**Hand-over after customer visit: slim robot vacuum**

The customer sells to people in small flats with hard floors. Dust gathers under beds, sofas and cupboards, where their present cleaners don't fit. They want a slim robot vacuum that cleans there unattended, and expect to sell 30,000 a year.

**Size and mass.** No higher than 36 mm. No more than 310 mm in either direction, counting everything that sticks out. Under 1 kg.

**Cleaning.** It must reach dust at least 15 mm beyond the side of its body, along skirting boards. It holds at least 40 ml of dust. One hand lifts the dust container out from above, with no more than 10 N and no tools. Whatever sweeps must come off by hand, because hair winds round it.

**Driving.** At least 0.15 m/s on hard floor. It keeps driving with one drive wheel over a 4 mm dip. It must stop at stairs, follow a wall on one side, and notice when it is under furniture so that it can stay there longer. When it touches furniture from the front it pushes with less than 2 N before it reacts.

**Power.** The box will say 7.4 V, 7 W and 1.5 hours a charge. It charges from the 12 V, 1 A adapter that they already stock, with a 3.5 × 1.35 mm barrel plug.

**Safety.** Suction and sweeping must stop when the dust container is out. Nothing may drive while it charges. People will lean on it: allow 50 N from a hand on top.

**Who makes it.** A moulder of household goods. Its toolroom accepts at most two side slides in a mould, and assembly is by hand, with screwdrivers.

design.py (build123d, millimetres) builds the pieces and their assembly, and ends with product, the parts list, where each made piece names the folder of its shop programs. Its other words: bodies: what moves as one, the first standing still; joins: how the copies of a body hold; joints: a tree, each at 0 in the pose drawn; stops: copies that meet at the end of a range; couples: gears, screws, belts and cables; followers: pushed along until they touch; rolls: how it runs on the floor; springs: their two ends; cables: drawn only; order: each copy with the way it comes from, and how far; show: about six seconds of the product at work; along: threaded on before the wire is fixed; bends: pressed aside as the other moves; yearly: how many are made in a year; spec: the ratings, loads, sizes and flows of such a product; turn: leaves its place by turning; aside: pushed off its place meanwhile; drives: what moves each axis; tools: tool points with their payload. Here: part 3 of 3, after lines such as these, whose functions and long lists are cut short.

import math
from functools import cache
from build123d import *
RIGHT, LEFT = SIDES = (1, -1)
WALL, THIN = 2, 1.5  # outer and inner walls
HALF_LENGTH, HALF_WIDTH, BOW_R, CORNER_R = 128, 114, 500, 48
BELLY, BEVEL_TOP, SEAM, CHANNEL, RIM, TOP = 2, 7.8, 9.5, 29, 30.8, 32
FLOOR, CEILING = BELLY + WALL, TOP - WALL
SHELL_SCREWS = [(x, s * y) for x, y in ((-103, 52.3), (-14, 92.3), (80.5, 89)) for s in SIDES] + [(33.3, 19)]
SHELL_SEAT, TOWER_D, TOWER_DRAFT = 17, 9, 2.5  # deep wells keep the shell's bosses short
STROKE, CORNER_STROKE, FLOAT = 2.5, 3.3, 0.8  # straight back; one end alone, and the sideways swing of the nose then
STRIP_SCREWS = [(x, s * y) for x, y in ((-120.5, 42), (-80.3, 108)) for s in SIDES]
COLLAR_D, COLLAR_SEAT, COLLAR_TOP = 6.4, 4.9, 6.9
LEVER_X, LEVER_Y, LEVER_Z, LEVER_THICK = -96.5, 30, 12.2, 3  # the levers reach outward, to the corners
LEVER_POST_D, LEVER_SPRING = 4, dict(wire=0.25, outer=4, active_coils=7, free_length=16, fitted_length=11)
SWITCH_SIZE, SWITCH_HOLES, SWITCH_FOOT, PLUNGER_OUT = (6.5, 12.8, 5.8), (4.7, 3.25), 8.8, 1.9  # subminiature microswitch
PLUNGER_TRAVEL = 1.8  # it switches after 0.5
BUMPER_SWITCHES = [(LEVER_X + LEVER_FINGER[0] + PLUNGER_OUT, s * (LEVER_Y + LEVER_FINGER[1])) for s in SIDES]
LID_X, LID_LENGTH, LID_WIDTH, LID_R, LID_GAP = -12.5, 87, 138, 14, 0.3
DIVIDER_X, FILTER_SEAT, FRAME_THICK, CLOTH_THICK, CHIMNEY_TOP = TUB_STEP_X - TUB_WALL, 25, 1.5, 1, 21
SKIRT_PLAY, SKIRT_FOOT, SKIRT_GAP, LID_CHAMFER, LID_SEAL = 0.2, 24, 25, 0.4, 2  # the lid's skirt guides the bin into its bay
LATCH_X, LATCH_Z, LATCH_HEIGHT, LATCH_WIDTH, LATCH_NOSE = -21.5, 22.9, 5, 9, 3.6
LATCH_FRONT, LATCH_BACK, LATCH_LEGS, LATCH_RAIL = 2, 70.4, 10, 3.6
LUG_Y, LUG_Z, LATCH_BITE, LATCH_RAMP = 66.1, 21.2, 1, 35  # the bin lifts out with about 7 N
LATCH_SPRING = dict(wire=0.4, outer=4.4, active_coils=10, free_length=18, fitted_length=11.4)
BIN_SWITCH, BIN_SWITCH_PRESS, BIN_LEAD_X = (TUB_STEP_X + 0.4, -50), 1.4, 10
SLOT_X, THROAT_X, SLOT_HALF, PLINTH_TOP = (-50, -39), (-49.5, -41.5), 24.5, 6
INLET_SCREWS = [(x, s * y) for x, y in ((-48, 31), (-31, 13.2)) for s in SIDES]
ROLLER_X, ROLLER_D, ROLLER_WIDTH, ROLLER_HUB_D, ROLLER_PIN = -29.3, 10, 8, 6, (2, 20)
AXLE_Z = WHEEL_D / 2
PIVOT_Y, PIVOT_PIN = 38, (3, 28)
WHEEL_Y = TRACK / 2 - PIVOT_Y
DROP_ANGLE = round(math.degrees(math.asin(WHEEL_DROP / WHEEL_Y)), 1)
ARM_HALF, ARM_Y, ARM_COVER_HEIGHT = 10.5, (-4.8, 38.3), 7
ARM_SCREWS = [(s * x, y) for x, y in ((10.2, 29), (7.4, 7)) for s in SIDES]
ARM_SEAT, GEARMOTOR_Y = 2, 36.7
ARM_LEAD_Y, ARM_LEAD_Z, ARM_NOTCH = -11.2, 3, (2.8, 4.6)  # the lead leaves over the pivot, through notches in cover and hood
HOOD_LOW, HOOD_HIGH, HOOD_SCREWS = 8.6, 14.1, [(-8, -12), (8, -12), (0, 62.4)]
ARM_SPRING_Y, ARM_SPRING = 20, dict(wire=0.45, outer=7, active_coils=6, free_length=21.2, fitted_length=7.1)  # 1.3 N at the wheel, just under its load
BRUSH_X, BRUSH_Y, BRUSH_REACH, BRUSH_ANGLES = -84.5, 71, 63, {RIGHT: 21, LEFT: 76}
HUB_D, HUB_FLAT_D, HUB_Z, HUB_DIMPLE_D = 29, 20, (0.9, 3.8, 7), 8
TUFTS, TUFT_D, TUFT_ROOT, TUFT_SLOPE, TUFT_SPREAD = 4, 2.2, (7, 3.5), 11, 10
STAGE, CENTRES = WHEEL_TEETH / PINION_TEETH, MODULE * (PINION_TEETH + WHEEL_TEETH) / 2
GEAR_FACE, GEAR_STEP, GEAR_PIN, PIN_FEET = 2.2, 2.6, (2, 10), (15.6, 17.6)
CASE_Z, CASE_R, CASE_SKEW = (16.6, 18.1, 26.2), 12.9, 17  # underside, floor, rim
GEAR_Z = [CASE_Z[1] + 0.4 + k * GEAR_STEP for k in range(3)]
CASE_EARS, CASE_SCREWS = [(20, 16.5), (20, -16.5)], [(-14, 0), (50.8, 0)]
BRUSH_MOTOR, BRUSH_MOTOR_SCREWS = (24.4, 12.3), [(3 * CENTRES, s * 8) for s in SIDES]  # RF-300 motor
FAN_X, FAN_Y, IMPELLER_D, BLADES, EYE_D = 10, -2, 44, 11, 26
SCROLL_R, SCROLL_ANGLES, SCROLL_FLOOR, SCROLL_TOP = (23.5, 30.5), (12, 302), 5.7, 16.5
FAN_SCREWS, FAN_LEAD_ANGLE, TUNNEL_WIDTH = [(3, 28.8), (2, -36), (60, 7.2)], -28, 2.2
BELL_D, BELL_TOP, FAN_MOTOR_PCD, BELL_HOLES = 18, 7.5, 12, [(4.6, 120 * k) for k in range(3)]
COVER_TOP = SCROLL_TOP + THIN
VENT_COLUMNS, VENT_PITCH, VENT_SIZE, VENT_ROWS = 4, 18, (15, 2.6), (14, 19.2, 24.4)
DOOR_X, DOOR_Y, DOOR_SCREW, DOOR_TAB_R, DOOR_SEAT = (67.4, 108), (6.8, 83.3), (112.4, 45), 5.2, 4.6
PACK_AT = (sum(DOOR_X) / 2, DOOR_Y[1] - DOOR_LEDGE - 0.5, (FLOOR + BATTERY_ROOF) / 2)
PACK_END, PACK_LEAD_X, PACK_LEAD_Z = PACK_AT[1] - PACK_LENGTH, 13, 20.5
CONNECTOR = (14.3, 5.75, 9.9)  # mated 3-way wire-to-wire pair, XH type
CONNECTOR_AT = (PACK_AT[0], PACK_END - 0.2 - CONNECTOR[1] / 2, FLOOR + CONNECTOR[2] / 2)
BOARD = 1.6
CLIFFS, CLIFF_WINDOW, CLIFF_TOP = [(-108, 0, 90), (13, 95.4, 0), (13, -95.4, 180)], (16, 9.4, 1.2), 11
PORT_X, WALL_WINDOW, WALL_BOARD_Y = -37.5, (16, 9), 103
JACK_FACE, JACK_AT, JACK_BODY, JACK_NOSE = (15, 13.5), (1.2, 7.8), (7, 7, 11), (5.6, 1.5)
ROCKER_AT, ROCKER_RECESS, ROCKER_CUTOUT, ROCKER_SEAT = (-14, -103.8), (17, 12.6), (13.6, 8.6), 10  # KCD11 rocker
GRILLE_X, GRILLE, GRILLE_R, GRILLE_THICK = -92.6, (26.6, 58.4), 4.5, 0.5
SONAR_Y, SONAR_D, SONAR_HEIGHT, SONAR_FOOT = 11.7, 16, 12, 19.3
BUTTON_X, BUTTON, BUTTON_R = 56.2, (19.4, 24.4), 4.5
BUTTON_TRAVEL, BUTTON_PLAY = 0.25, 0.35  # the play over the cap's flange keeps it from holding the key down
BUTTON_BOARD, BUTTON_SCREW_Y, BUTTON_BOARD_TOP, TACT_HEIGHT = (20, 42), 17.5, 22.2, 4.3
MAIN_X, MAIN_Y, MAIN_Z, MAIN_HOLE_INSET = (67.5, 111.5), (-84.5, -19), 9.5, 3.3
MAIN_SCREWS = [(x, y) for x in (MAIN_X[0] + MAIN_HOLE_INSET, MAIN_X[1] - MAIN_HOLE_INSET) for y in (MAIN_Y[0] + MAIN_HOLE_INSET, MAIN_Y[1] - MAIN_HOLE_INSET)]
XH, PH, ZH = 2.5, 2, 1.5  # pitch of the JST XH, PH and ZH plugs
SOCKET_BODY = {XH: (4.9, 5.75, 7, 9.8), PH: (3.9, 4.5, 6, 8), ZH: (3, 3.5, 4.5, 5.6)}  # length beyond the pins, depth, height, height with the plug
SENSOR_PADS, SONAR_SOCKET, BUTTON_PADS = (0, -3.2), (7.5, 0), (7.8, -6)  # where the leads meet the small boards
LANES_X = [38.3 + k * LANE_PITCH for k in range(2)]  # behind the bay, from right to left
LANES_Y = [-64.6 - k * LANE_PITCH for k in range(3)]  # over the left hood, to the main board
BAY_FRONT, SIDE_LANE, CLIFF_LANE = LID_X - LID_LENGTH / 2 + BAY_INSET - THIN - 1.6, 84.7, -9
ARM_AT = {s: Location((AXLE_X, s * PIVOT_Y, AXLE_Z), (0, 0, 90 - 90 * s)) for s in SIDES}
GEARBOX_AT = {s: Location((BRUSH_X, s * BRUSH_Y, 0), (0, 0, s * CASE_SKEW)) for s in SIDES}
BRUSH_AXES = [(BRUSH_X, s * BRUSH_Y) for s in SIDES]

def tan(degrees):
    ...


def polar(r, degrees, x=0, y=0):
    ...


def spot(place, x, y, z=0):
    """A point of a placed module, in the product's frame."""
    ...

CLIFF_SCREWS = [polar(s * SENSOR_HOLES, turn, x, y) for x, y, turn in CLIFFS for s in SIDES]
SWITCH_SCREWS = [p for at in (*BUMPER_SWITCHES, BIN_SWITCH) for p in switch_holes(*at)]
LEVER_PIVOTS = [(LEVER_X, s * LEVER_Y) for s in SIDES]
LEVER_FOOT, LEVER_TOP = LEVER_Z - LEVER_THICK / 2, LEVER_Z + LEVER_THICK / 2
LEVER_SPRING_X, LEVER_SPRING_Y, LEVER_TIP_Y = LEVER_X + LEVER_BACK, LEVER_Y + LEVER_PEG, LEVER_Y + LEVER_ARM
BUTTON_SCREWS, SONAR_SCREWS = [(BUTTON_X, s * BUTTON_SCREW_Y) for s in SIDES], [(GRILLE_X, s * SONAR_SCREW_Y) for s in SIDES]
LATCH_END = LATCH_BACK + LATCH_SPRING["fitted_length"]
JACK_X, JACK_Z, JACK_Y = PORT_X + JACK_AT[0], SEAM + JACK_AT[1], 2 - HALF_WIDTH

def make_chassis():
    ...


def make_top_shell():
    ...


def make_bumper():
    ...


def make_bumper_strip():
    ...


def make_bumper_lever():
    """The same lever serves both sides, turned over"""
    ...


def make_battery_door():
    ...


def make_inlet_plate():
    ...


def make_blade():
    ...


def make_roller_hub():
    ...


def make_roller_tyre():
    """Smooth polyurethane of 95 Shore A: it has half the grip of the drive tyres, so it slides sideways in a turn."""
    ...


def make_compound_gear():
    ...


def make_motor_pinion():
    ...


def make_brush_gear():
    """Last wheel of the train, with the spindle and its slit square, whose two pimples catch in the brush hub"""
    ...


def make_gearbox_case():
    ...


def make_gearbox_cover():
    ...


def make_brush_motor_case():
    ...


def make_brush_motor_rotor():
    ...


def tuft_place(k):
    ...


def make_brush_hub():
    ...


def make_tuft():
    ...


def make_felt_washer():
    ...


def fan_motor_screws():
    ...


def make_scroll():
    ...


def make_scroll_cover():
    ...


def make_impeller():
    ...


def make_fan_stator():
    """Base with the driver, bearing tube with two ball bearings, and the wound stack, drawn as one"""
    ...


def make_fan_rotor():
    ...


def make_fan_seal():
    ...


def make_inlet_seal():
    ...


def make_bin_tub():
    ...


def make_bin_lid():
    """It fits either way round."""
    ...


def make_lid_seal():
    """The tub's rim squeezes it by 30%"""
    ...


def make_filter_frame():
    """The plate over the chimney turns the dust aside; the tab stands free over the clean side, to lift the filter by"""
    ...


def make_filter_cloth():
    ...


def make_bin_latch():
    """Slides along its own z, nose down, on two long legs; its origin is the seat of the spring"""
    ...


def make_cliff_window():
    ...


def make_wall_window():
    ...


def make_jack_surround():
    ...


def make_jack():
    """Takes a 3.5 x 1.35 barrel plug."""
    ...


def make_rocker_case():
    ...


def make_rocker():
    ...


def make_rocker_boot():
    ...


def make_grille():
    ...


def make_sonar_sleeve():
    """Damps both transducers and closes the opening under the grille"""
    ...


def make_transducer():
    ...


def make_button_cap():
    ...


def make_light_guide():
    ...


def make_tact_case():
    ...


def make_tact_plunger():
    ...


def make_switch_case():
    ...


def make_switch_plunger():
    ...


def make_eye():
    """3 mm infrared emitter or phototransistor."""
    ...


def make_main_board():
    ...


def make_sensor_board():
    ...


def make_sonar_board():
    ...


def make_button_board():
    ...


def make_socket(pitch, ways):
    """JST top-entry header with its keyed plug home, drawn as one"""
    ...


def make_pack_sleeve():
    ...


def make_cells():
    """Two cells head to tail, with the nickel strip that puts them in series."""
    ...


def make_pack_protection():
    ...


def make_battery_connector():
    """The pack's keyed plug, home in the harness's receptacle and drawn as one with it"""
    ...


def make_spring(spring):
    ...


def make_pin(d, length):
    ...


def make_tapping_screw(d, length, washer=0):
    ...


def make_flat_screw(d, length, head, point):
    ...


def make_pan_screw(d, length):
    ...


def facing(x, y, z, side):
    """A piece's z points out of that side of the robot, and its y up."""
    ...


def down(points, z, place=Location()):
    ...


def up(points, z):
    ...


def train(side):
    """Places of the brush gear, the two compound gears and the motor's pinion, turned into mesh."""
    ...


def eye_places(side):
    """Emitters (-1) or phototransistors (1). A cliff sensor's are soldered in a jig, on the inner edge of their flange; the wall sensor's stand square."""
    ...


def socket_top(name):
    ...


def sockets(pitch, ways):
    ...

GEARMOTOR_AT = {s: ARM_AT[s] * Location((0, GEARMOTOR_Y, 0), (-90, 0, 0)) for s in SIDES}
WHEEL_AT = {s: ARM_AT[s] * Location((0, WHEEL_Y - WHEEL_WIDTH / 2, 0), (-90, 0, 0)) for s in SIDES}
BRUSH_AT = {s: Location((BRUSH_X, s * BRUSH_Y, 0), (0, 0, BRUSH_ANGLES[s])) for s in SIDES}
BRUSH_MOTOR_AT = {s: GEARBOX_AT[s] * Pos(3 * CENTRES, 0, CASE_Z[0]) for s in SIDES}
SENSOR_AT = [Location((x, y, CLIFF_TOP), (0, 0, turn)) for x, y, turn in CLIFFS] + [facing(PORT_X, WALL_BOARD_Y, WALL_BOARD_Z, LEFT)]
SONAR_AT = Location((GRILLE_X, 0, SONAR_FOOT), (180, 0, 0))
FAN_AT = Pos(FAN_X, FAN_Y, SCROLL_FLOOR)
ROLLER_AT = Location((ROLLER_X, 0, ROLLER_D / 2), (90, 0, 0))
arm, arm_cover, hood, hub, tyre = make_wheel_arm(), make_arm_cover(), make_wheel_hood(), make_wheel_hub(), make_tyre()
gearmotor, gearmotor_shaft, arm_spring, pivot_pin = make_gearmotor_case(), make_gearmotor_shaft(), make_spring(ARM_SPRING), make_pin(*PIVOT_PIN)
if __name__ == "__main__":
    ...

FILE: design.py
    case, case_cover, brush_gear, compound, pinion = make_gearbox_case(), make_gearbox_cover(), make_brush_gear(), make_compound_gear(), make_motor_pinion()
    brush_motor, brush_rotor, gear_pin, brush_hub, tuft, felt = make_brush_motor_case(), make_brush_motor_rotor(), make_pin(*GEAR_PIN), make_brush_hub(), make_tuft(), make_felt_washer()
    lever, lever_spring, latch, latch_spring = make_bumper_lever(), make_spring(LEVER_SPRING), make_bin_latch(), make_spring(LATCH_SPRING)
    switch, plunger, transducer = make_switch_case(), make_switch_plunger(), make_transducer()
    window, sensor_board, eye = make_cliff_window(), make_sensor_board(), make_eye()
    xh2, xh3, ph2, ph3, ph4 = make_socket(XH, 2), make_socket(XH, 3), make_socket(PH, 2), make_socket(PH, 3), make_socket(PH, 4)
    zh2, zh3, zh4, zh5, zh6 = (make_socket(ZH, ways) for ways in range(2, 7))
    big, small, long, flanged = make_tapping_screw(2.6, 8), make_tapping_screw(2, 6), make_tapping_screw(2, 10), make_tapping_screw(2, 6, 6)
    longest, flat, flat_m2, pan_m2 = make_tapping_screw(2, 16), make_flat_screw(2, 6, 4, 0.5), make_flat_screw(2, 4, 4.5, 0.3), make_pan_screw(2, 4)
    assembly = Compound(children=[
        Location() * make_chassis(),  # Chassis-1
        Location() * make_top_shell(),  # Top shell-1
        *[at * long for at in up(SHELL_SCREWS, SHELL_SEAT)],  # Shell screw

        Location() * make_bumper(),  # Bumper-1
        Location() * make_bumper_strip(),  # Bumper strip-1
        *[at * longest for at in up(STRIP_SCREWS, COLLAR_SEAT)],  # Strip screw
        *[Location((LEVER_X, s * LEVER_Y, LEVER_Z), (90 + 90 * s, 0, 0)) * lever for s in SIDES],  # Bumper lever
        *[at * flanged for at in down(LEVER_PIVOTS, LEVER_TOP + 0.2)],  # Lever screw
        *[Location((LEVER_SPRING_X, s * LEVER_SPRING_Y, LEVER_Z), (0, 90, 0)) * lever_spring for s in SIDES],  # Bumper spring
        *[at * switch for at in down([*BUMPER_SWITCHES, BIN_SWITCH], SWITCH_FOOT)],  # Microswitch
        *[at * plunger for at in down([*BUMPER_SWITCHES, (BIN_SWITCH[0] + BIN_SWITCH_PRESS, BIN_SWITCH[1])], SWITCH_FOOT)],  # Microswitch plunger
        *[at * long for at in down(SWITCH_SCREWS, SWITCH_FOOT + SWITCH_SIZE[2])],  # Switch screw

        *[ARM_AT[s] * arm for s in SIDES],  # Wheel arm
        *[ARM_AT[s] * arm_cover for s in SIDES],  # Arm cover
        *[at * small for s in SIDES for at in down(ARM_SCREWS, ARM_SEAT, ARM_AT[s])],  # Arm screw
        *[GEARMOTOR_AT[s] * gearmotor for s in SIDES],  # Wheel gearmotor
        *[GEARMOTOR_AT[s] * gearmotor_shaft for s in SIDES],  # Wheel gearmotor shaft
        *[WHEEL_AT[s] * hub for s in SIDES],  # Wheel hub
        *[WHEEL_AT[s] * tyre for s in SIDES],  # Tyre
        *[ARM_AT[s] * Location((-PIVOT_PIN[1] / 2, 0, 0), (0, 90, 0)) * pivot_pin for s in SIDES],  # Pivot pin
        *[ARM_AT[s] * Pos(0, ARM_SPRING_Y, ARM_COVER_HEIGHT) * arm_spring for s in SIDES],  # Suspension spring
        *[ARM_AT[s] * hood for s in SIDES],  # Wheel hood
        *[at * big for s in SIDES for at in down(HOOD_SCREWS, WALL, ARM_AT[s])],  # Hood screw

        *[GEARBOX_AT[s] * case for s in SIDES],  # Gearbox case
        *[GEARBOX_AT[s] * case_cover for s in SIDES],  # Gearbox cover
        *[at * small for s in SIDES for at in down(CASE_SCREWS, CASE_Z[2] + THIN, GEARBOX_AT[s])],  # Cover screw
        *[at * big for s in SIDES for at in down(CASE_EARS, CASE_Z[1], GEARBOX_AT[s])],  # Gearbox screw
        *[BRUSH_MOTOR_AT[s] * brush_motor for s in SIDES],  # Brush motor
        *[train(s)[3] * Pos(0, 0, CASE_Z[0] - GEAR_Z[2]) * brush_rotor for s in SIDES],  # Brush motor rotor
        *[at * pan_m2 for s in SIDES for at in down(BRUSH_MOTOR_SCREWS, CASE_Z[1], GEARBOX_AT[s])],  # Motor screw
        *[GEARBOX_AT[s] * Pos(k * CENTRES, 0, foot) * gear_pin for s in SIDES for k, foot in enumerate(PIN_FEET, 1)],  # Gear pin
        *[train(s)[0] * brush_gear for s in SIDES],  # Brush gear
        *[at * compound for s in SIDES for at in train(s)[1:3]],  # Compound gear
        *[train(s)[3] * pinion for s in SIDES],  # Motor pinion
        *[at * felt for at in down(BRUSH_AXES, HUB_Z[2])],  # Felt washer
        *[BRUSH_AT[s] * brush_hub for s in SIDES],  # Brush hub
        *[BRUSH_AT[s] * tuft_place(k) * tuft for s in SIDES for k in range(TUFTS)],  # Tuft

        Location() * make_scroll(),  # Scroll-1
        Location() * make_scroll_cover(),  # Scroll cover-1
        *[at * long for at in down(FAN_SCREWS, COVER_TOP)],  # Blower screw
        FAN_AT * make_fan_stator(),  # Fan stator-1
        FAN_AT * make_fan_rotor(),  # Fan rotor-1
        FAN_AT * make_impeller(),  # Impeller-1
        *[at * flat_m2 for at in up(fan_motor_screws(), FLOOR)],  # Fan motor screw
        Pos(FAN_X, FAN_Y, COVER_TOP) * make_fan_seal(),  # Fan seal-1
        Pos(sum(THROAT_X) / 2, 0, PLINTH_TOP) * make_inlet_seal(),  # Inlet seal-1

        Location() * make_inlet_plate(),  # Inlet plate-1
        Location() * make_blade(),  # Blade-1
        *[at * flat for at in up(INLET_SCREWS, BELLY)],  # Inlet screw
        ROLLER_AT * make_roller_hub(),  # Roller hub-1
        ROLLER_AT * make_roller_tyre(),  # Roller tyre-1
        ROLLER_AT * Pos(0, 0, -ROLLER_PIN[1] / 2) * make_pin(*ROLLER_PIN),  # Roller pin-1

        Location() * make_bin_tub(),  # Bin tub-1
        Location() * make_bin_lid(),  # Bin lid-1
        Pos(0, 0, CEILING - LID_SEAL) * make_lid_seal(),  # Lid seal-1
        Location() * make_filter_frame(),  # Filter frame-1
        Pos(0, 0, FILTER_SEAT + FRAME_THICK) * make_filter_cloth(),  # Filter cloth-1
        *[facing(LATCH_X, s * LATCH_BACK, LATCH_Z, s) * latch for s in SIDES],  # Bin latch
        *[facing(LATCH_X, s * LATCH_BACK, LATCH_Z, s) * latch_spring for s in SIDES],  # Latch spring

        Pos(*PACK_AT) * make_pack_sleeve(),  # Battery sleeve-1
        Pos(*PACK_AT) * make_cells(),  # Battery cells-1
        Pos(*PACK_AT) * make_pack_protection(),  # Battery protection-1
        Pos(*CONNECTOR_AT) * make_battery_connector(),  # Battery connector-1
        Location() * make_battery_door(),  # Battery door-1
        *[at * big for at in up([DOOR_SCREW], DOOR_SEAT)],  # Door screw

        *[Location((x, y, BELLY), (0, 0, turn)) * window for x, y, turn in CLIFFS],  # Cliff window
        facing(PORT_X, HALF_WIDTH, SEAM, RIGHT) * make_wall_window(),  # Wall window-1
        *[at * sensor_board for at in SENSOR_AT],  # Sensor board
        *[at * eye for at in eye_places(-1)],  # Infrared emitter
        *[at * eye for at in eye_places(1)],  # Phototransistor
        *[at * small for at in down(CLIFF_SCREWS, CLIFF_TOP + BOARD)],  # Sensor screw

        Pos(GRILLE_X, 0, TOP - GRILLE_THICK) * make_grille(),  # Grille-1
        Pos(GRILLE_X, 0, SONAR_FOOT) * make_sonar_sleeve(),  # Sonar sleeve-1
        *[Pos(GRILLE_X, s * SONAR_Y, SONAR_FOOT) * transducer for s in SIDES],  # Ultrasonic transducer

        SONAR_AT * make_sonar_board(),  # Sonar board-1
        SONAR_AT * Location((*SONAR_SOCKET, BOARD), (0, 0, 90)) * zh4,  # Sonar socket-1
        *[at * small for at in up(SONAR_SCREWS, SONAR_FOOT - BOARD)],  # Sonar screw

        Pos(BUTTON_X, 0, 0) * make_button_cap(),  # Button cap-1
        Pos(BUTTON_X, 0, 0) * make_light_guide(),  # Light guide-1
        Pos(BUTTON_X, 0, BUTTON_BOARD_TOP - BOARD) * make_button_board(),  # Button board-1
        Pos(BUTTON_X, 0, BUTTON_BOARD_TOP) * make_tact_case(),  # Tactile switch-1
        Pos(BUTTON_X, 0, BUTTON_BOARD_TOP) * make_tact_plunger(),  # Tactile switch plunger-1
        *[at * small for at in up(BUTTON_SCREWS, BUTTON_BOARD_TOP - BOARD)],  # Button screw

        facing(PORT_X, -HALF_WIDTH, SEAM, LEFT) * make_jack_surround(),  # Jack surround-1
        facing(JACK_X, JACK_Y, JACK_Z, LEFT) * make_jack(),  # Charging jack-1
        Pos(*ROCKER_AT, ROCKER_SEAT) * make_rocker_case(),  # Power switch-1
        Pos(*ROCKER_AT, ROCKER_SEAT) * make_rocker(),  # Power switch rocker-1
        Pos(*ROCKER_AT, ROCKER_SEAT) * make_rocker_boot(),  # Rocker boot-1

        Pos(0, 0, MAIN_Z) * make_main_board(),  # Main board-1
        *[at * small for at in down(MAIN_SCREWS, MAIN_Z + BOARD)],  # Board screw
        *[at * ph2 for at in sockets(PH, 2)],  # Power socket
        *[at * ph3 for at in sockets(PH, 3)],  # Adapter socket
        *[at * xh2 for at in sockets(XH, 2)],  # Rocker socket
        *[at * xh3 for at in sockets(XH, 3)],  # Battery socket
        *[at * ph4 for at in sockets(PH, 4)],  # Fan socket
        *[at * zh2 for at in sockets(ZH, 2)],  # Switch socket
        *[at * zh3 for at in sockets(ZH, 3)],  # Brush socket
        *[at * zh4 for at in sockets(ZH, 4)],  # Sensor socket
        *[at * zh5 for at in sockets(ZH, 5)],  # Button socket
        *[at * zh6 for at in sockets(ZH, 6)],  # Sonar lead socket
    ])


# Harness

def bundle(d, colours, corners, first="chassis"):
    """The cores of a lead, side by side along straight runs; a corner's fourth number is a wider bend radius."""
    at, colours = [Vector(c[:3]) for c in corners], colours.split()
    ways = [(b - a).normalized() for a, b in zip(at, at[1:])]
    spread = (d / 2 + 0.02) / math.sin(math.pi / len(colours))
    cores = []
    for k, colour in enumerate(colours):
        aside = Plane((0, 0, 0), z_dir=ways[0]).x_dir.rotate(Axis((0, 0, 0), ways[0]), 360 * (k + 0.5) / len(colours)) * spread
        through = [(at[0] + aside, ways[0])]
        for corner, point, before, after in zip(corners[1:], at[1:], ways, ways[1:]):
            angle = before.get_angle(after)
            reach = (corner[3] if len(corner) > 3 else 3.2 * d + spread) * tan(angle / 2)
            through.append((point - before * reach + aside, before))
            aside = aside.rotate(Axis((0, 0, 0), before.cross(after)), angle)
            through.append((point + after * reach + aside, after))
        through.append((at[-1] + aside, ways[-1]))
        cores.append({"d": d, "finish": f"{colour} plastic",
                      "through": [[first if i < 5 else "chassis", [round(v, 2) for v in p], [round(v, 3) for v in way]] for i, (p, way) in enumerate(through)]})
    return cores


def lead(socket, d, colours, corners, first="chassis"):
    """From a unit to its plug on the main board; the last entry of corners is the height at which the lead comes over the plug."""
    x, y, z = socket_top(socket)
    return bundle(d, colours, [*corners[:-1], (x, y, corners[-1]), (x, y, z)], first)


def connector_lead(side, lean, top):
    """Out of one end of the battery's connector, and up."""
    x, y, z = CONNECTOR_AT
    return [(x + side * CONNECTOR[0] / 2, y, z), (x + side * PACK_LEAD_X, y, z), (x + side * PACK_LEAD_X, y + lean, top)]


def round_bay(side, z):
    """Between the bay's front corner and the brush motor, then round the latch pocket into the side lane."""
    r = LID_X - LID_LENGTH / 2 + LID_R - BAY_FRONT
    x, y = LATCH_X - LATCH_WIDTH, LID_WIDTH / 2 - LID_R + r
    return [(BAY_FRONT, side * y, z, r), (x, side * y, z), (x, side * SIDE_LANE, z), side_lane(side, z)]


def side_lane(side, z, x=0):
    return x, side * SIDE_LANE, z


def across(lane, y, z):
    """From the right side over the right hood and behind the bay to the left hood."""
    return [(LANES_X[lane], 64, z), (LANES_X[lane], y, z)]


def over_hood(lane, z, start, end):
    return [(start, LANES_Y[lane], z), (end, LANES_Y[lane], z)]


def pads(k):
    return spot(SENSOR_AT[k], *SENSOR_PADS, BOARD + 0.8)


def motor_lead(side):
    return [spot(BRUSH_MOTOR_AT[side], BRUSH_MOTOR[0] / 2 + r, 0, 2 - BRUSH_MOTOR[1]) for r in (1.2, 5)] + [side_lane(side, 6.3, -26), side_lane(side, 6.3)]


def wheel_lead(side, z):
    return [spot(ARM_AT[side], 0, y, h) for y, h in ((GEARMOTOR_Y - 25.2, 0), (9, 0), (3, ARM_LEAD_Z), (ARM_LEAD_Y, ARM_LEAD_Z), (ARM_LEAD_Y, z - AXLE_Z))]


def switch_lead(at):
    return at[0] + SWITCH_SIZE[0] + 3, at[1], SWITCH_FOOT + SWITCH_SIZE[2] / 2


SWITCH_Z, CLIFF_Z = switch_lead(BIN_SWITCH)[2], pads(0)[2]
LOW, MID, HIGH = 24.4, 26.5, 28.6  # the three levels at which leads cross the wheel hoods
TUNNEL_Z, BUTTON_LEAD_Z = (FLOOR + SCROLL_FLOOR) / 2, BUTTON_BOARD_TOP + 0.8
PAIR, SWITCHED, FOUR = "red black", "white black", "red black yellow blue"
SONAR_PLUG = spot(SONAR_AT, *SONAR_SOCKET, BOARD + SOCKET_BODY[ZH][3])

# Rails: the pack gives 7.4 V (6 to 8.4), 1 A at work and 2.5 A at most, through its protection, fuse F1 and the rocker to VSW. U3 makes 3.3 V, 0.1 A.
#   Q5 passes VSW to VM, 1.2 A at most, while controller U1 says RUN and the bin holds its switch closed. Asleep, the robot draws under 0.1 mA.
#   The jack brings 12 V 1 A to charger U4, which gives the pack 8.4 V 0.8 A ahead of the rocker and watches its thermistor. U1 senses the adapter, and starts no drive on it.
# Wheel motors, 0.6 A stalled each: dual H-bridge U2 on VSW, with a timer output and a shunt each; "left wheel" and "right wheel" leads.
# Brush motors, 0.3 A stalled each: VM, and switch Q1 with a shunt; "left brush" and "right brush" leads, the left one crossed at its motor.
# Fan, 0.6 A, with its own driver: VM, ground, speed command and speed signal; "fan" lead.
# Cliff and wall sensors: 3.3 V, ground, emitter return through Q2, signal to an analogue input of U1; one lead each.
# Sonar: VM, ground, burst and echo; "sonar" lead. Bumper and bin switches pull inputs of U1 to ground; one lead each.
# Button: ground, key, red and blue lamp; "button" lead. The rocker is the stop: it cuts every drive, on the adapter too.
# Each pin-out has a kind of plug of its own: jack, brushes, button and sonar have spare ways for this, which stay empty.
# The battery, sonar and button leads each lie in a loop, so that the pack comes out, and the top comes off, far enough to unplug them.
CABLES = [
    *bundle(1.2, "red black white", [*connector_lead(1, -1, 17.6), (PACK_AT[0] + PACK_LEAD_X, PACK_END, 19.2)]),
    *lead("battery", 1.2, "red black white", [*connector_lead(-1, 1.6, PACK_LEAD_Z), (PACK_AT[0] - PACK_LEAD_X, -1, PACK_LEAD_Z), (100, -1, PACK_LEAD_Z), (100, -11, PACK_LEAD_Z), (87, -11, PACK_LEAD_Z), (85, -19, 27.8), (83, -28, 27.8), (82, -40, MID), MID]),
    *lead("jack", 1, PAIR, [(JACK_X, JACK_Y + JACK_BODY[2] + 2, JACK_Z + 2), (JACK_X, -93.4, JACK_Z + 2), (-30, -91.5, JACK_Z + 2), side_lane(LEFT, JACK_Z + 2, -26), side_lane(LEFT, JACK_Z + 2), (18, -79, 21), (31, LANES_Y[2], LOW), LOW]),
    *lead("rocker", 1.2, "red red", [(ROCKER_AT[0] + 3.5, ROCKER_AT[1], ROCKER_SEAT + 12.5), (-2, ROCKER_AT[1], ROCKER_SEAT + 12.5), (12, -86, MID), *over_hood(0, MID, 31, 60), MID]),
    *lead("right wheel", 0.8, PAIR, [*wheel_lead(RIGHT, MID), (LANES_X[1], 20, MID), (LANES_X[1], -30, MID), MID], "right arm"),
    *lead("left wheel", 0.8, PAIR, [*wheel_lead(LEFT, HIGH), HIGH], "left arm"),
    *lead("right brush", 0.8, PAIR, [*motor_lead(RIGHT), (24, 71, MID), *across(0, -38.5, MID), MID]),
    *lead("left brush", 0.8, PAIR, [*motor_lead(LEFT), (12, -74, 14), *over_hood(0, LOW, 30, 58), LOW]),
    *lead("fan", 0.7, FOUR, [*[(*polar(r, FAN_LEAD_ANGLE, FAN_X, FAN_Y), z) for r, z in ((BELL_D / 2 - 0.6, TUNNEL_Z), (45.5, TUNNEL_Z), (45.5, 25))], 25]),
    *lead("front cliff", 0.6, FOUR, [pads(0), (-96, CLIFF_LANE, CLIFF_Z), (-72, CLIFF_LANE, CLIFF_Z), (BAY_FRONT, -28, CLIFF_Z), *round_bay(LEFT, CLIFF_Z), (14, -75, 24), (20, -73, HIGH), *over_hood(0, HIGH, 35, 84), (96, -58, 22.5), 22.5]),
    *lead("left cliff", 0.6, FOUR, [pads(2), (13, -88, CLIFF_Z), (24, -82, 23), (27, -77, HIGH), *over_hood(1, HIGH, 37, 84), (97, -64, 22.5), 22.5]),
    *lead("right cliff", 0.6, FOUR, [pads(1), (13, 86, CLIFF_Z), (28, 76, LOW), *across(1, -33, LOW), (94, -33, LOW), 22.5]),
    *lead("wall", 0.6, FOUR, [pads(3), (-30, 97, pads(3)[2]), side_lane(RIGHT, 15, -27), side_lane(RIGHT, 15), (24, 74, LOW), *across(0, -42, LOW), (94, -42, LOW), 22.5]),
    *lead("sonar", 0.6, FOUR, [SONAR_PLUG, (*SONAR_PLUG[:2], 7), (SONAR_PLUG[0], 24, 7), (-72, 24, 7), (-72, -6, 7), (BAY_FRONT, -22, 8.5), *round_bay(LEFT, 8.5), (27, -84, 14), (30, -78, HIGH), *over_hood(2, HIGH, 39, 84), (97, -72.6, 22.5), 22.5]),
    *lead("right bumper", 0.6, SWITCHED, [switch_lead(BUMPER_SWITCHES[0]), (BAY_FRONT, BUMPER_SWITCHES[0][1], SWITCH_Z), *round_bay(RIGHT, SWITCH_Z), (8, 86, 14), (22, 80, HIGH), *across(1, -21, HIGH), (62, -21, HIGH), (70, -20, 22.5), 22.5]),
    *lead("left bumper", 0.6, SWITCHED, [switch_lead(BUMPER_SWITCHES[1]), (BAY_FRONT, BUMPER_SWITCHES[1][1], SWITCH_Z), *round_bay(LEFT, SWITCH_Z), (22, -82, 16), (30, -75, MID), *over_hood(2, MID, 38, 66), (74, -75.5, MID), (80.5, -75.5, 21.5), 22]),
    *lead("bin", 0.6, SWITCHED, [switch_lead(BIN_SWITCH), (BIN_LEAD_X, BIN_SWITCH[1], SWITCH_Z), (BIN_LEAD_X, -71, SWITCH_Z), (22, -72, SWITCH_Z), *over_hood(1, LOW, 30, 86), 22]),
    *lead("button", 0.6, "black white red blue", [*[(x, y, BUTTON_LEAD_Z) for x, y in ((BUTTON_X + BUTTON_PADS[0], BUTTON_PADS[1]), (70, BUTTON_PADS[1]), (76, 3), (109, 3), (109, -6), (93, -6), (93, -16))], BUTTON_LEAD_Z]),
]


# The product

WHITE, BLACK, NATURAL, STEEL = "#f1f0f2 plastic", "#151517 plastic", "#ece9dc plastic", "zinc steel"
NAMES = {RIGHT: "right", LEFT: "left"}
ABOVE, BELOW = [0, 0, 1], [0, 0, -1]
GEARMOTOR = "N20 DC motor with metal spur gearbox, 7.4 V 1.5 W, 100:1, 150 rpm, 3 mm D-shaft"
BRUSH_MOTOR_NAME = "RF-300 DC motor 7.4 V 0.8 W, 6900 rpm, 2 mm D-shaft"
FAN_MOTOR = "brushless outer-rotor fan motor 7.4 V 4 W, 12000 rpm, with driver, speed signal and two ball bearings"
PACK = "lithium-ion battery pack 2S1P 7.4 V 2200 mAh, two 18650 cells with protection board and thermistor"
MICROSWITCH, TACT, ROCKER = "subminiature microswitch 12.8 x 5.8 x 6.5, 30 V 0.1 A, sprung leaf actuator 0.4 N", "tactile switch 6 x 6 x 4.3, 12 V 50 mA", "KCD11 rocker switch 250 V 3 A"


def made(name, material, finish, **more):
    return {name: {"folder": name.lower().replace(" ", "_"), "material": material, "finish": finish, **more}}


def bought(name, what, finish, grams, **more):
    return {name: {"bought": what, "finish": finish, "grams": grams, **more}}


def tapped(points, z0, z1):
    return [{"male": False, "d": 2, "pitch": 0.4, "from": [x, y, z0], "to": [x, y, z1]} for x, y in points]


def forming(start, length):
    return [{"male": True, "d": 2, "pitch": -0.9, "from": [0, 0, -start], "to": [0, 0, -length]}]


def copies(name, *numbers):
    return [f"{name}-{n}" for n in numbers]


def first(name, count):
    return copies(name, *range(1, count + 1))


def own(name, side, each=1):
    """The copies that belong to one side."""
    start = each * (side == LEFT)
    return copies(name, *range(start + 1, start + each + 1))


def one(name, side):
    return own(name, side)[0]


def put(names, way=None, travel=30):
    return {"put": [names] if isinstance(names, str) else names, **({"from": list(way), "travel": travel} if way else {})}


def group(name, *steps):
    return {"group": name, "steps": list(steps)}


def hinge(name, on, at, axis, **more):
    return {"name": name, "type": "hinge", "on": on, "moves": name, "at": list(at), "axis": axis, **more}


def slide(name, at, axis, limits, **more):
    return {"name": name, "type": "slide", "on": "chassis", "moves": name, "at": list(at), "axis": axis, "range": limits, **more}


def each_side(entries):
    return [entry for s in SIDES for entry in entries(s, NAMES[s])]


def wheel_module(s, n):
    out = (0, s, 0)
    return [group(f"{n} wheel", put(one("Wheel hub", s)), put(one("Tyre", s), out, 20)),
            group(f"{n} drive", put(one("Wheel arm", s)), put([one("Wheel gearmotor", s), one("Wheel gearmotor shaft", s)], ABOVE, 15), put(one("Pivot pin", s), ABOVE, 10),
                  put(one("Arm cover", s), ABOVE, 15), put(own("Arm screw", s, 4), ABOVE, 15), put(f"@{n} wheel", out, 15)),
            put(f"@{n} drive", ABOVE), put(one("Suspension spring", s), ABOVE, 15), put(one("Wheel hood", s), ABOVE), put(own("Hood screw", s, 3), ABOVE)]


def brush_drive(s, n):
    second, first_gear = own("Compound gear", s, 2)
    return [group(f"{n} gearbox", put(one("Gearbox case", s)), put(own("Gear pin", s, 2), ABOVE, 15), put([one("Brush motor", s), one("Brush motor rotor", s)], BELOW, 15),
                  put(own("Motor screw", s, 2), ABOVE, 15), put(one("Motor pinion", s), ABOVE, 10), put(one("Brush gear", s), ABOVE), put(second, ABOVE, 15), put(first_gear, ABOVE, 15),
                  put(one("Gearbox cover", s), ABOVE, 10), put(own("Cover screw", s, 2), ABOVE, 10)),
            put(f"@{n} gearbox", ABOVE), put(own("Gearbox screw", s, 2), ABOVE)]


def side_brush(s, n):
    tufts = [put(name, (*polar(1, BRUSH_ANGLES[s] + 360 * k / TUFTS), -tan(TUFT_SLOPE)), 10) for k, name in enumerate(own("Tuft", s, TUFTS))]
    return [put(one("Felt washer", s), BELOW, 15), group(f"{n} brush", put(one("Brush hub", s)), *tufts), put(f"@{n} brush", BELOW, 15)]


def sensor(k, way):
    return group(f"sensor {k}", put(f"Sensor board-{k}"), put([f"Infrared emitter-{k}", f"Phototransistor-{k}"], way, 10))


MAIN_SOCKETS = first("Power socket", 2) + first("Brush socket", 2) + first("Switch socket", 3) + first("Sensor socket", 4) + [f"{name} socket-1" for name in ("Adapter", "Rocker", "Battery", "Fan", "Button", "Sonar lead")]
LEVER_SWING = 4.2

product = {
    "name": "Slim robot vacuum",
    "yearly": 30000,
    "pieces": {
        **made("Chassis", "ABS", BLACK), **made("Top shell", "ABS", WHITE), **made("Bumper", "ABS", WHITE), **made("Bumper strip", "ABS", BLACK),
        **made("Bumper lever", "acetal (POM)", NATURAL), **made("Bumper spring", "stainless steel 304", "stainless steel"),
        **made("Wheel arm", "ABS", BLACK), **made("Arm cover", "ABS", BLACK), **made("Wheel hood", "ABS", BLACK), **made("Wheel hub", "acetal (POM)", BLACK),
        **made("Tyre", "rubber NR", "black rubber"), **made("Suspension spring", "stainless steel 304", "stainless steel"),
        **made("Gearbox case", "PA6", BLACK), **made("Gearbox cover", "PA6", BLACK), **made("Brush gear", "acetal (POM)", NATURAL),
        **made("Compound gear", "acetal (POM)", NATURAL), **made("Motor pinion", "acetal (POM)", NATURAL), **made("Felt washer", "felt", "grey felt"), **made("Brush hub", "PP", BLACK),
        **made("Scroll", "ABS", BLACK), **made("Scroll cover", "ABS", BLACK), **made("Impeller", "PBT-GF30", BLACK), **made("Fan seal", "foam", "black foam"), **made("Inlet seal", "foam", "black foam"),
        **made("Inlet plate", "ABS", BLACK), **made("Blade", "rubber NR", "black rubber"), **made("Roller hub", "acetal (POM)", BLACK), **made("Roller tyre", "TPU", "black rubber"),
        **made("Bin tub", "ABS", BLACK), **made("Bin lid", "ABS", WHITE), **made("Lid seal", "foam", "black foam"), **made("Filter frame", "ABS", BLACK), **made("Filter cloth", "fabric", "white fabric"),
        **made("Bin latch", "acetal (POM)", NATURAL), **made("Latch spring", "stainless steel 304", "stainless steel"), **made("Battery door", "ABS", BLACK),
        **made("Cliff window", "PC", "clear"), **made("Wall window", "PC", "clear"), **made("Jack surround", "ABS", BLACK),
        **made("Grille", "steel DC01", "black paint"), **made("Sonar sleeve", "rubber EPDM", "black rubber"), **made("Button cap", "PC", BLACK), **made("Light guide", "PC", WHITE),
        **made("Main board", "FR4", "#1d6b3a plastic"), **made("Sensor board", "FR4", "#1d6b3a plastic"), **made("Sonar board", "FR4", "#1d6b3a plastic"), **made("Button board", "FR4", "#1d6b3a plastic"),

        **bought("Wheel gearmotor", GEARMOTOR, "brass", 9.5), **bought("Wheel gearmotor shaft", GEARMOTOR, "steel", 0.7),
        **bought("Brush motor", BRUSH_MOTOR_NAME, STEEL, 17, threads=tapped([(0, y) for _, y in BRUSH_MOTOR_SCREWS], 0, -3.2)), **bought("Brush motor rotor", BRUSH_MOTOR_NAME, "copper", 5),
        **bought("Fan stator", FAN_MOTOR, "copper", 8, threads=tapped([(x - FAN_X, y - FAN_Y) for x, y in fan_motor_screws()], 0, 2.8)), **bought("Fan rotor", FAN_MOTOR, "steel", 4.5),
        **bought("Battery sleeve", PACK, "#1f5fbf plastic", 2), **bought("Battery cells", PACK, "steel", 90), **bought("Battery protection", PACK, "green paint", 3),
        **bought("Microswitch", MICROSWITCH, BLACK, 0.5), **bought("Microswitch plunger", MICROSWITCH, "red plastic", 0.02),
        **bought("Tactile switch", TACT, "steel", 0.25), **bought("Tactile switch plunger", TACT, BLACK, 0.03),
        **bought("Power switch", ROCKER, BLACK, 1.8), **bought("Power switch rocker", ROCKER, BLACK, 0.3), **bought("Rocker boot", "clear silicone boot for a KCD11 rocker", "clear", 0.3, material="silicone"),
        **bought("Charging jack", "DC barrel socket 3.5 x 1.35, 12 V 1 A", BLACK, 0.9),
        **bought("Infrared emitter", "infrared emitter 940 nm, 3 mm, 20 mA", "#b9c4e6 plastic", 0.1), **bought("Phototransistor", "phototransistor 940 nm, 3 mm", BLACK, 0.1),
        **bought("Ultrasonic transducer", "ultrasonic transducer 40 kHz, 16 mm", "aluminium", 2.3),
        **bought("Tuft", "tuft of nylon bristles 0.2 mm", BLACK, 0.3, material="PA6", flexible=True),
        **bought("Power socket", "JST PH 2-way socket with plug, 2 A", NATURAL, 0.25), **bought("Rocker socket", "JST XH 2-way socket with plug, 3 A", NATURAL, 0.4),
        **bought("Battery socket", "JST XH 3-way socket with plug, 3 A", NATURAL, 0.55), **bought("Battery connector", "3-way wire-to-wire plug and receptacle, XH type, 3 A", NATURAL, 0.8),
        **bought("Fan socket", "JST PH 4-way socket with plug, 2 A", NATURAL, 0.4), **bought("Switch socket", "JST ZH 2-way socket with plug, 1 A", NATURAL, 0.1),
        **bought("Sensor socket", "JST ZH 4-way socket with plug, 1 A", NATURAL, 0.2), **bought("Sonar socket", "JST ZH 4-way socket with plug, 1 A", NATURAL, 0.2),
        **bought("Button socket", "JST ZH 5-way socket with plug, 1 A", NATURAL, 0.25), **bought("Sonar lead socket", "JST ZH 6-way socket with plug, 1 A", NATURAL, 0.3),
        **bought("Adapter socket", "JST PH 3-way socket with plug, 2 A", NATURAL, 0.3), **bought("Brush socket", "JST ZH 3-way socket with plug, 1 A", NATURAL, 0.15),
        **bought("Lever screw", "washer-head thread-forming screw 2 x 6", STEEL, 0.3, material="steel", threads=forming(0, 6)),
        **bought("Inlet screw", "countersunk thread-forming screw 2 x 6", "blackened steel", 0.14, material="steel", threads=forming(1, 6)),
        **{f"{name} screw": {"bought": "TAPPING 2.6x8"} for name in ("Hood", "Gearbox", "Door")},
        **{f"{name} screw": {"bought": "TAPPING 2x6"} for name in ("Arm", "Cover", "Sensor", "Sonar", "Button", "Board")},
        **{f"{name} screw": {"bought": "TAPPING 2x10"} for name in ("Shell", "Switch", "Blower")}, "Strip screw": {"bought": "TAPPING 2x16"},
        "Motor screw": {"bought": "ISO7045 M2x4"}, "Fan motor screw": {"bought": "ISO10642 M2x4"},  # both with a thread-locking patch
        "Pivot pin": {"bought": "ISO2338 3x28"}, "Gear pin": {"bought": "ISO2338 2x10"}, "Roller pin": {"bought": "ISO2338 2x20"},
    },
    "bodies": {
        "chassis": ["Chassis-1"],
        "bumper": ["Bumper-1", "Bumper strip-1", *first("Strip screw", 4)],
        "bin": ["Bin tub-1", "Bin lid-1", "Lid seal-1", "Filter frame-1", "Filter cloth-1"],
        "bin switch": ["Microswitch plunger-3"],
        "roller": ["Roller hub-1", "Roller tyre-1"],
        "fan": ["Fan rotor-1", "Impeller-1"],
        "button": ["Button cap-1", "Light guide-1"],
        "key": ["Tactile switch plunger-1"],
        "rocker": ["Power switch rocker-1"],
        **dict(each_side(lambda s, n: [
            (f"{n} arm", [one("Wheel arm", s), one("Arm cover", s), one("Wheel gearmotor", s), *own("Arm screw", s, 4)]),
            (f"{n} wheel", [one("Wheel hub", s), one("Tyre", s), one("Wheel gearmotor shaft", s)]),
            (f"{n} brush", [one("Brush gear", s), one("Brush hub", s), *own("Tuft", s, TUFTS)]),
            (f"{n} second gear", own("Compound gear", s, 2)[:1]),
            (f"{n} first gear", own("Compound gear", s, 2)[1:]),
            (f"{n} brush rotor", [one("Brush motor rotor", s), one("Motor pinion", s)]),
            (f"{n} lever", own("Bumper lever", s)),
            (f"{n} bumper switch", own("Microswitch plunger", s)),
            (f"{n} latch", own("Bin latch", s))])),
    },
    "joins": [
        ["Impeller-1", "Fan rotor-1", "press"],  # pegged, and bonded under its cap as well
        ["Fan seal-1", "Scroll cover-1", "glue"], ["Inlet seal-1", "Chassis-1", "glue"], ["Roller tyre-1", "Roller hub-1", "press"],
        ["Bin lid-1", "Bin tub-1", "snap"], ["Lid seal-1", "Bin lid-1", "glue"], ["Filter frame-1", "Bin tub-1", "snap"],
        ["Filter cloth-1", "Filter frame-1", "glue"], ["Grille-1", "Top shell-1", "glue"], ["Light guide-1", "Button cap-1", "glue"],
        ["Power switch-1", "Chassis-1", "snap"], ["Rocker boot-1", "Power switch-1", "press"],  # stretched on, with its lip clamped behind the bezel
        ["Tactile switch-1", "Button board-1", "solder"], ["Sonar socket-1", "Sonar board-1", "solder"],
        ["Battery protection-1", "Battery cells-1", "solder"],  # by nickel tabs that are spot-welded to the cells
        *[[name, "Chassis-1", "glue"] for name in first("Cliff window", 3) + first("Felt washer", 2)],
        *[[name, "Main board-1", "solder"] for name in MAIN_SOCKETS],
        *[[f"{name}-{k}", f"Sensor board-{k}", "solder"] for name in ("Infrared emitter", "Phototransistor") for k in range(1, 5)],
        *each_side(lambda s, n: [
            [one("Wheel hub", s), one("Wheel gearmotor shaft", s), "press"],  # on a flat; the wheel well leaves it no room to come off
            [one("Motor pinion", s), one("Brush motor rotor", s), "press"],  # on a flat, between its shoulder and the cover
            [one("Tyre", s), one("Wheel hub", s), "press"], [one("Brush hub", s), one("Brush gear", s), "snap"],
            [one("Ultrasonic transducer", s), "Sonar board-1", "solder"], ["Sonar sleeve-1", one("Ultrasonic transducer", s), "press"],
            *[[name, one("Gearbox case", s), "press"] for name in own("Gear pin", s, 2)],  # shut in between two blind holes
            *[[name, one("Brush hub", s), "press"] for name in own("Tuft", s, TUFTS)]]),  # each is doubled over a wire staple that bites into its hole
    ],
    "joints": [
        *each_side(lambda s, n: [
            hinge(f"{n} arm", "chassis", spot(ARM_AT[s], 0, 0), [-s, 0, 0], range=[0, DROP_ANGLE], lifted=True),
            hinge(f"{n} wheel", f"{n} arm", spot(ARM_AT[s], 0, WHEEL_Y), [0, -1, 0]),
            *[hinge(f"{n} {name}", "chassis", spot(at, 0, 0), [0, 0, s]) for name, at in zip(("brush", "second gear", "first gear", "brush rotor"), train(s))],
            hinge(f"{n} lever", "chassis", (LEVER_X, s * LEVER_Y, LEVER_Z), [0, 0, -s], range=[0, LEVER_SWING]),
            slide(f"{n} bumper switch", (*BUMPER_SWITCHES[s == LEFT], SWITCH_Z), [1, 0, 0], [0, PLUNGER_TRAVEL]),
            slide(f"{n} latch", (LATCH_X, s * LATCH_BACK, LATCH_Z), [0, s, 0], [-0.3, LATCH_BITE + 0.2])]),
        hinge("fan", "chassis", spot(FAN_AT, 0, 0, BELL_TOP / 2), [0, 0, 1]),
        hinge("roller", "chassis", spot(ROLLER_AT, 0, 0), [0, -1, 0]),
        hinge("rocker", "chassis", (*ROCKER_AT, ROCKER_SEAT), [0, 1, 0], range=[-16, 0], holds_by=["Power switch-1", "Power switch rocker-1"]),
        slide("bumper", (-HALF_LENGTH, 0, LEVER_Z), [1, 0, 0], [0, STROKE]),  # it also yaws: a blow on a corner presses the near switch by 1.1 and the far one by 0.25
        slide("bin", (LID_X, 0, CEILING), ABOVE, [0, 30], comes_out=True, holds_by=["Bin latch-1", "Bin tub-1"]),
        slide("bin switch", (*BIN_SWITCH, SWITCH_Z), [1, 0, 0], [-BIN_SWITCH_PRESS, PLUNGER_TRAVEL - BIN_SWITCH_PRESS]),
        slide("button", (BUTTON_X, 0, TOP), BELOW, [-BUTTON_PLAY, BUTTON_TRAVEL]),  # it rests on the sprung key
        slide("key", (BUTTON_X, 0, BUTTON_BOARD_TOP + TACT_HEIGHT), BELOW, [0, BUTTON_TRAVEL]),
    ],
    "stops": [
        *each_side(lambda s, n: [{"joint": f"{n} arm", "at": 0, "between": [one("Arm cover", s), one("Wheel hood", s)]},
                                 {"joint": f"{n} arm", "at": DROP_ANGLE, "between": [one("Wheel arm", s), "Chassis-1"]}]),
        *[{"joint": "bumper", "at": at, "between": ["Bumper strip-1", "Chassis-1"]} for at in (0, STROKE)],
        {"joint": "bin", "at": 0, "between": ["Bin lid-1", "Top shell-1"]},
        {"joint": "button", "at": -BUTTON_PLAY, "between": ["Button cap-1", "Top shell-1"]},
        {"joint": "button", "at": BUTTON_TRAVEL, "between": ["Button cap-1", "Tactile switch plunger-1"]},  # the key bottoms in its case
    ],
    "couples": each_side(lambda s, n: [
        {"follows": f"{n} second gear", "drive": f"{n} brush", "ratio": -STAGE, "between": [own("Compound gear", s, 2)[0], one("Brush gear", s)]},
        {"follows": f"{n} first gear", "drive": f"{n} second gear", "ratio": -STAGE, "between": own("Compound gear", s, 2)[::-1]},
        {"follows": f"{n} brush rotor", "drive": f"{n} first gear", "ratio": -STAGE, "between": [one("Motor pinion", s), own("Compound gear", s, 2)[1]]}]),
    "followers": [
        *each_side(lambda s, n: [{"joint": f"{n} lever", "between": [one("Bumper lever", s), "Bumper-1"], "toward": -1},
                                 {"joint": f"{n} bumper switch", "between": [one("Microswitch plunger", s), one("Bumper lever", s)], "toward": -1},
                                 {"joint": f"{n} latch", "between": [one("Bin latch", s), "Bin tub-1"], "toward": -1}]),
        {"joint": "bin switch", "between": ["Microswitch plunger-3", "Bin tub-1"], "toward": -1},
        {"joint": "key", "between": ["Tactile switch plunger-1", "Button cap-1"], "toward": -1},
    ],
    "springs": each_side(lambda s, n: [
        {"copy": one("Suspension spring", s), "from": [f"{n} arm", spot(ARM_AT[s], 0, ARM_SPRING_Y, ARM_COVER_HEIGHT)], "to": ["chassis", spot(ARM_AT[s], 0, ARM_SPRING_Y, HOOD_HIGH)]},
        {"copy": one("Bumper spring", s), "from": [f"{n} lever", [LEVER_SPRING_X, s * LEVER_SPRING_Y, LEVER_Z]], "to": ["chassis", [LEVER_SPRING_X + LEVER_SPRING["fitted_length"], s * LEVER_SPRING_Y, LEVER_Z]]},
        {"copy": one("Latch spring", s), "from": [f"{n} latch", [LATCH_X, s * LATCH_BACK, LATCH_Z]], "to": ["chassis", [LATCH_X, s * LATCH_END, LATCH_Z]]}]),
    "bends": [[name, "Blade-1"] for name in first("Tuft", 2 * TUFTS)],
    "drives": [
        *each_side(lambda s, n: [
            {"joint": f"{n} wheel", "by": [one("Wheel gearmotor", s), one("Wheel gearmotor shaft", s)], "rated": 0.022, "peak": 0.09, "speed": 900, "brake": False},
            {"joint": f"{n} brush", "by": [one("Brush motor", s), one("Brush motor rotor", s)], "rated": 0.015, "peak": 0.06, "speed": 960, "brake": False}]),
        {"joint": "fan", "by": ["Fan stator-1", "Fan rotor-1"], "rated": 0.0022, "peak": 0.005, "speed": 72000, "brake": False},
    ],
    "tools": [{"on": "Bin tub-1", "at": [-35, 0, 15], "payload_kg": 0.03}],
    "rolls": {"along": [-1, 0, 0], "wheels": [["right wheel", "Tyre-1"], ["left wheel", "Tyre-2"], ["roller", "Roller tyre-1"]]},
    "cables": CABLES,
    "order": [
        put("Chassis-1"),
        put(first("Cliff window", 3), BELOW, 10),
        *[step for k in (1, 2, 3) for step in (sensor(k, BELOW), put(f"@sensor {k}", ABOVE))], put(first("Sensor screw", 6), ABOVE),
        sensor(4, (0, 1, 0)), put("@sensor 4", ABOVE), put("Wall window-1", ABOVE),
        group("jack", put("Jack surround-1"), put("Charging jack-1", (0, 1, 0), 15)), put("@jack", ABOVE),
        group("rocker", put(["Power switch-1", "Power switch rocker-1"]), put("Rocker boot-1", BELOW, 10)), put("@rocker", BELOW),
        group("roller", put("Roller hub-1"), put("Roller tyre-1", (0, 1, 0), 12), put("Roller pin-1", (0, 1, 0), 20)), put("@roller", BELOW, 15),
        put("Blade-1", BELOW, 10), put("Inlet plate-1", BELOW, 10), put(first("Inlet screw", 4), BELOW, 10), put("Inlet seal-1", ABOVE),
        *each_side(wheel_module),
        *[put([f"Microswitch-{k}", f"Microswitch plunger-{k}"], ABOVE) for k in (1, 2, 3)], put(first("Switch screw", 6), ABOVE),
        *each_side(lambda s, n: [group(f"{n} lever", put(one("Bumper lever", s)), put(one("Bumper spring", s), (1, 0, 0), 10)), put(f"@{n} lever", ABOVE)]), put(first("Lever screw", 2), ABOVE),
        *each_side(brush_drive),
        group("blower", put("Scroll-1"), put(["Fan stator-1", "Fan rotor-1"], ABOVE, 15), put(first("Fan motor screw", 3), BELOW, 10), put("Impeller-1", ABOVE, 15)),
        put("@blower", ABOVE), put("Scroll cover-1", ABOVE), put(first("Blower screw", 3), ABOVE), put("Fan seal-1", ABOVE),
        *each_side(lambda s, n: [group(f"{n} latch", put(one("Bin latch", s)), put(one("Latch spring", s), (0, s, 0), 15)), put(f"@{n} latch", ABOVE, 15)]),
        group("main board", put("Main board-1"), put(MAIN_SOCKETS, ABOVE, 10)), put("@main board", ABOVE), put(first("Board screw", 4), ABOVE),
        group("sonar", put("Sonar board-1"), put(first("Ultrasonic transducer", 2), ABOVE, 10), put("Sonar socket-1", BELOW, 10), put("Sonar sleeve-1", ABOVE, 15)),
        group("button cap", put("Button cap-1"), put("Light guide-1", ABOVE, 12)),
        group("button board", put("Button board-1"), put(["Tactile switch-1", "Tactile switch plunger-1"], ABOVE, 10)),
        group("top", put("Top shell-1"), put("Grille-1", ABOVE, 10), put("@sonar", BELOW), put(first("Sonar screw", 2), BELOW, 15),
              put("@button cap", BELOW), put("@button board", BELOW, 20), put(first("Button screw", 2), BELOW, 15)),
        put("@top", ABOVE), put(first("Shell screw", 7), BELOW),
        put("Bumper-1", (-1, 0, 0), 70), put("Bumper strip-1", BELOW, 20), put(first("Strip screw", 4), BELOW, 25),
        put("Battery connector-1", BELOW), put(["Battery sleeve-1", "Battery cells-1", "Battery protection-1"], BELOW),
        {**put("Battery door-1", (1, 0, -1), 15), "turn": {"at": [DOOR_X[0], 0, FLOOR], "axis": [0, 1, 0], "angle": 15}}, put("Door screw-1", BELOW, 15),
        group("filter", put("Filter frame-1"), put("Filter cloth-1", ABOVE, 5)),
        group("lid", put("Bin lid-1"), put("Lid seal-1", BELOW, 20)),
        group("bin", put("Bin tub-1"), put("@filter", ABOVE, 10), put("@lid", ABOVE, 20)),
        {**put("@bin", ABOVE), "aside": {one("Bin latch", s): [0, s * (LATCH_BITE + 0.1), 0] for s in SIDES}},
        *each_side(side_brush),
    ],
    "show": [
        {"move": {"button": BUTTON_TRAVEL}, "seconds": 0.2},
        {"move": {"button": 0, "fan": 720, "right brush": 180, "left brush": 180}, "seconds": 0.4},
        {"move": {"roll": 260, "fan": 5400, "right brush": 1440, "left brush": 1440}, "seconds": 2, "steady": True},
        {"move": {"bumper": STROKE, "fan": 6120, "right brush": 1620, "left brush": 1620}, "seconds": 0.3, "steady": True},
        {"move": {"roll": 100, "bumper": 0, "fan": 9000, "right brush": 2520, "left brush": 2520}, "seconds": 1.4, "steady": True},
        {"move": {"bin": 30}, "seconds": 0.9},
        {"move": {"bin": 0}, "seconds": 0.8},
    ],
    "spec": {"size": [None, None, TOP], "grams": 825, "volts": 7.4, "watts": 7, "run_hours": 1.5,
             "flows": [  # slot to filter cloth, and filter cloth to vents
                 {"of": "air", "bar": 0.005, "in": [sum(THROAT_X) / 2, 0, FLOOR], "out": [ROLLER_X, 39, FILTER_SEAT], "bore": 4},
                 {"of": "air", "bar": 0.005, "in": [ROLLER_X, 39, CEILING - 1.3], "out": [HALF_LENGTH - 1.6, VENT_PITCH / 2, VENT_ROWS[1]], "bore": 2}]},
}
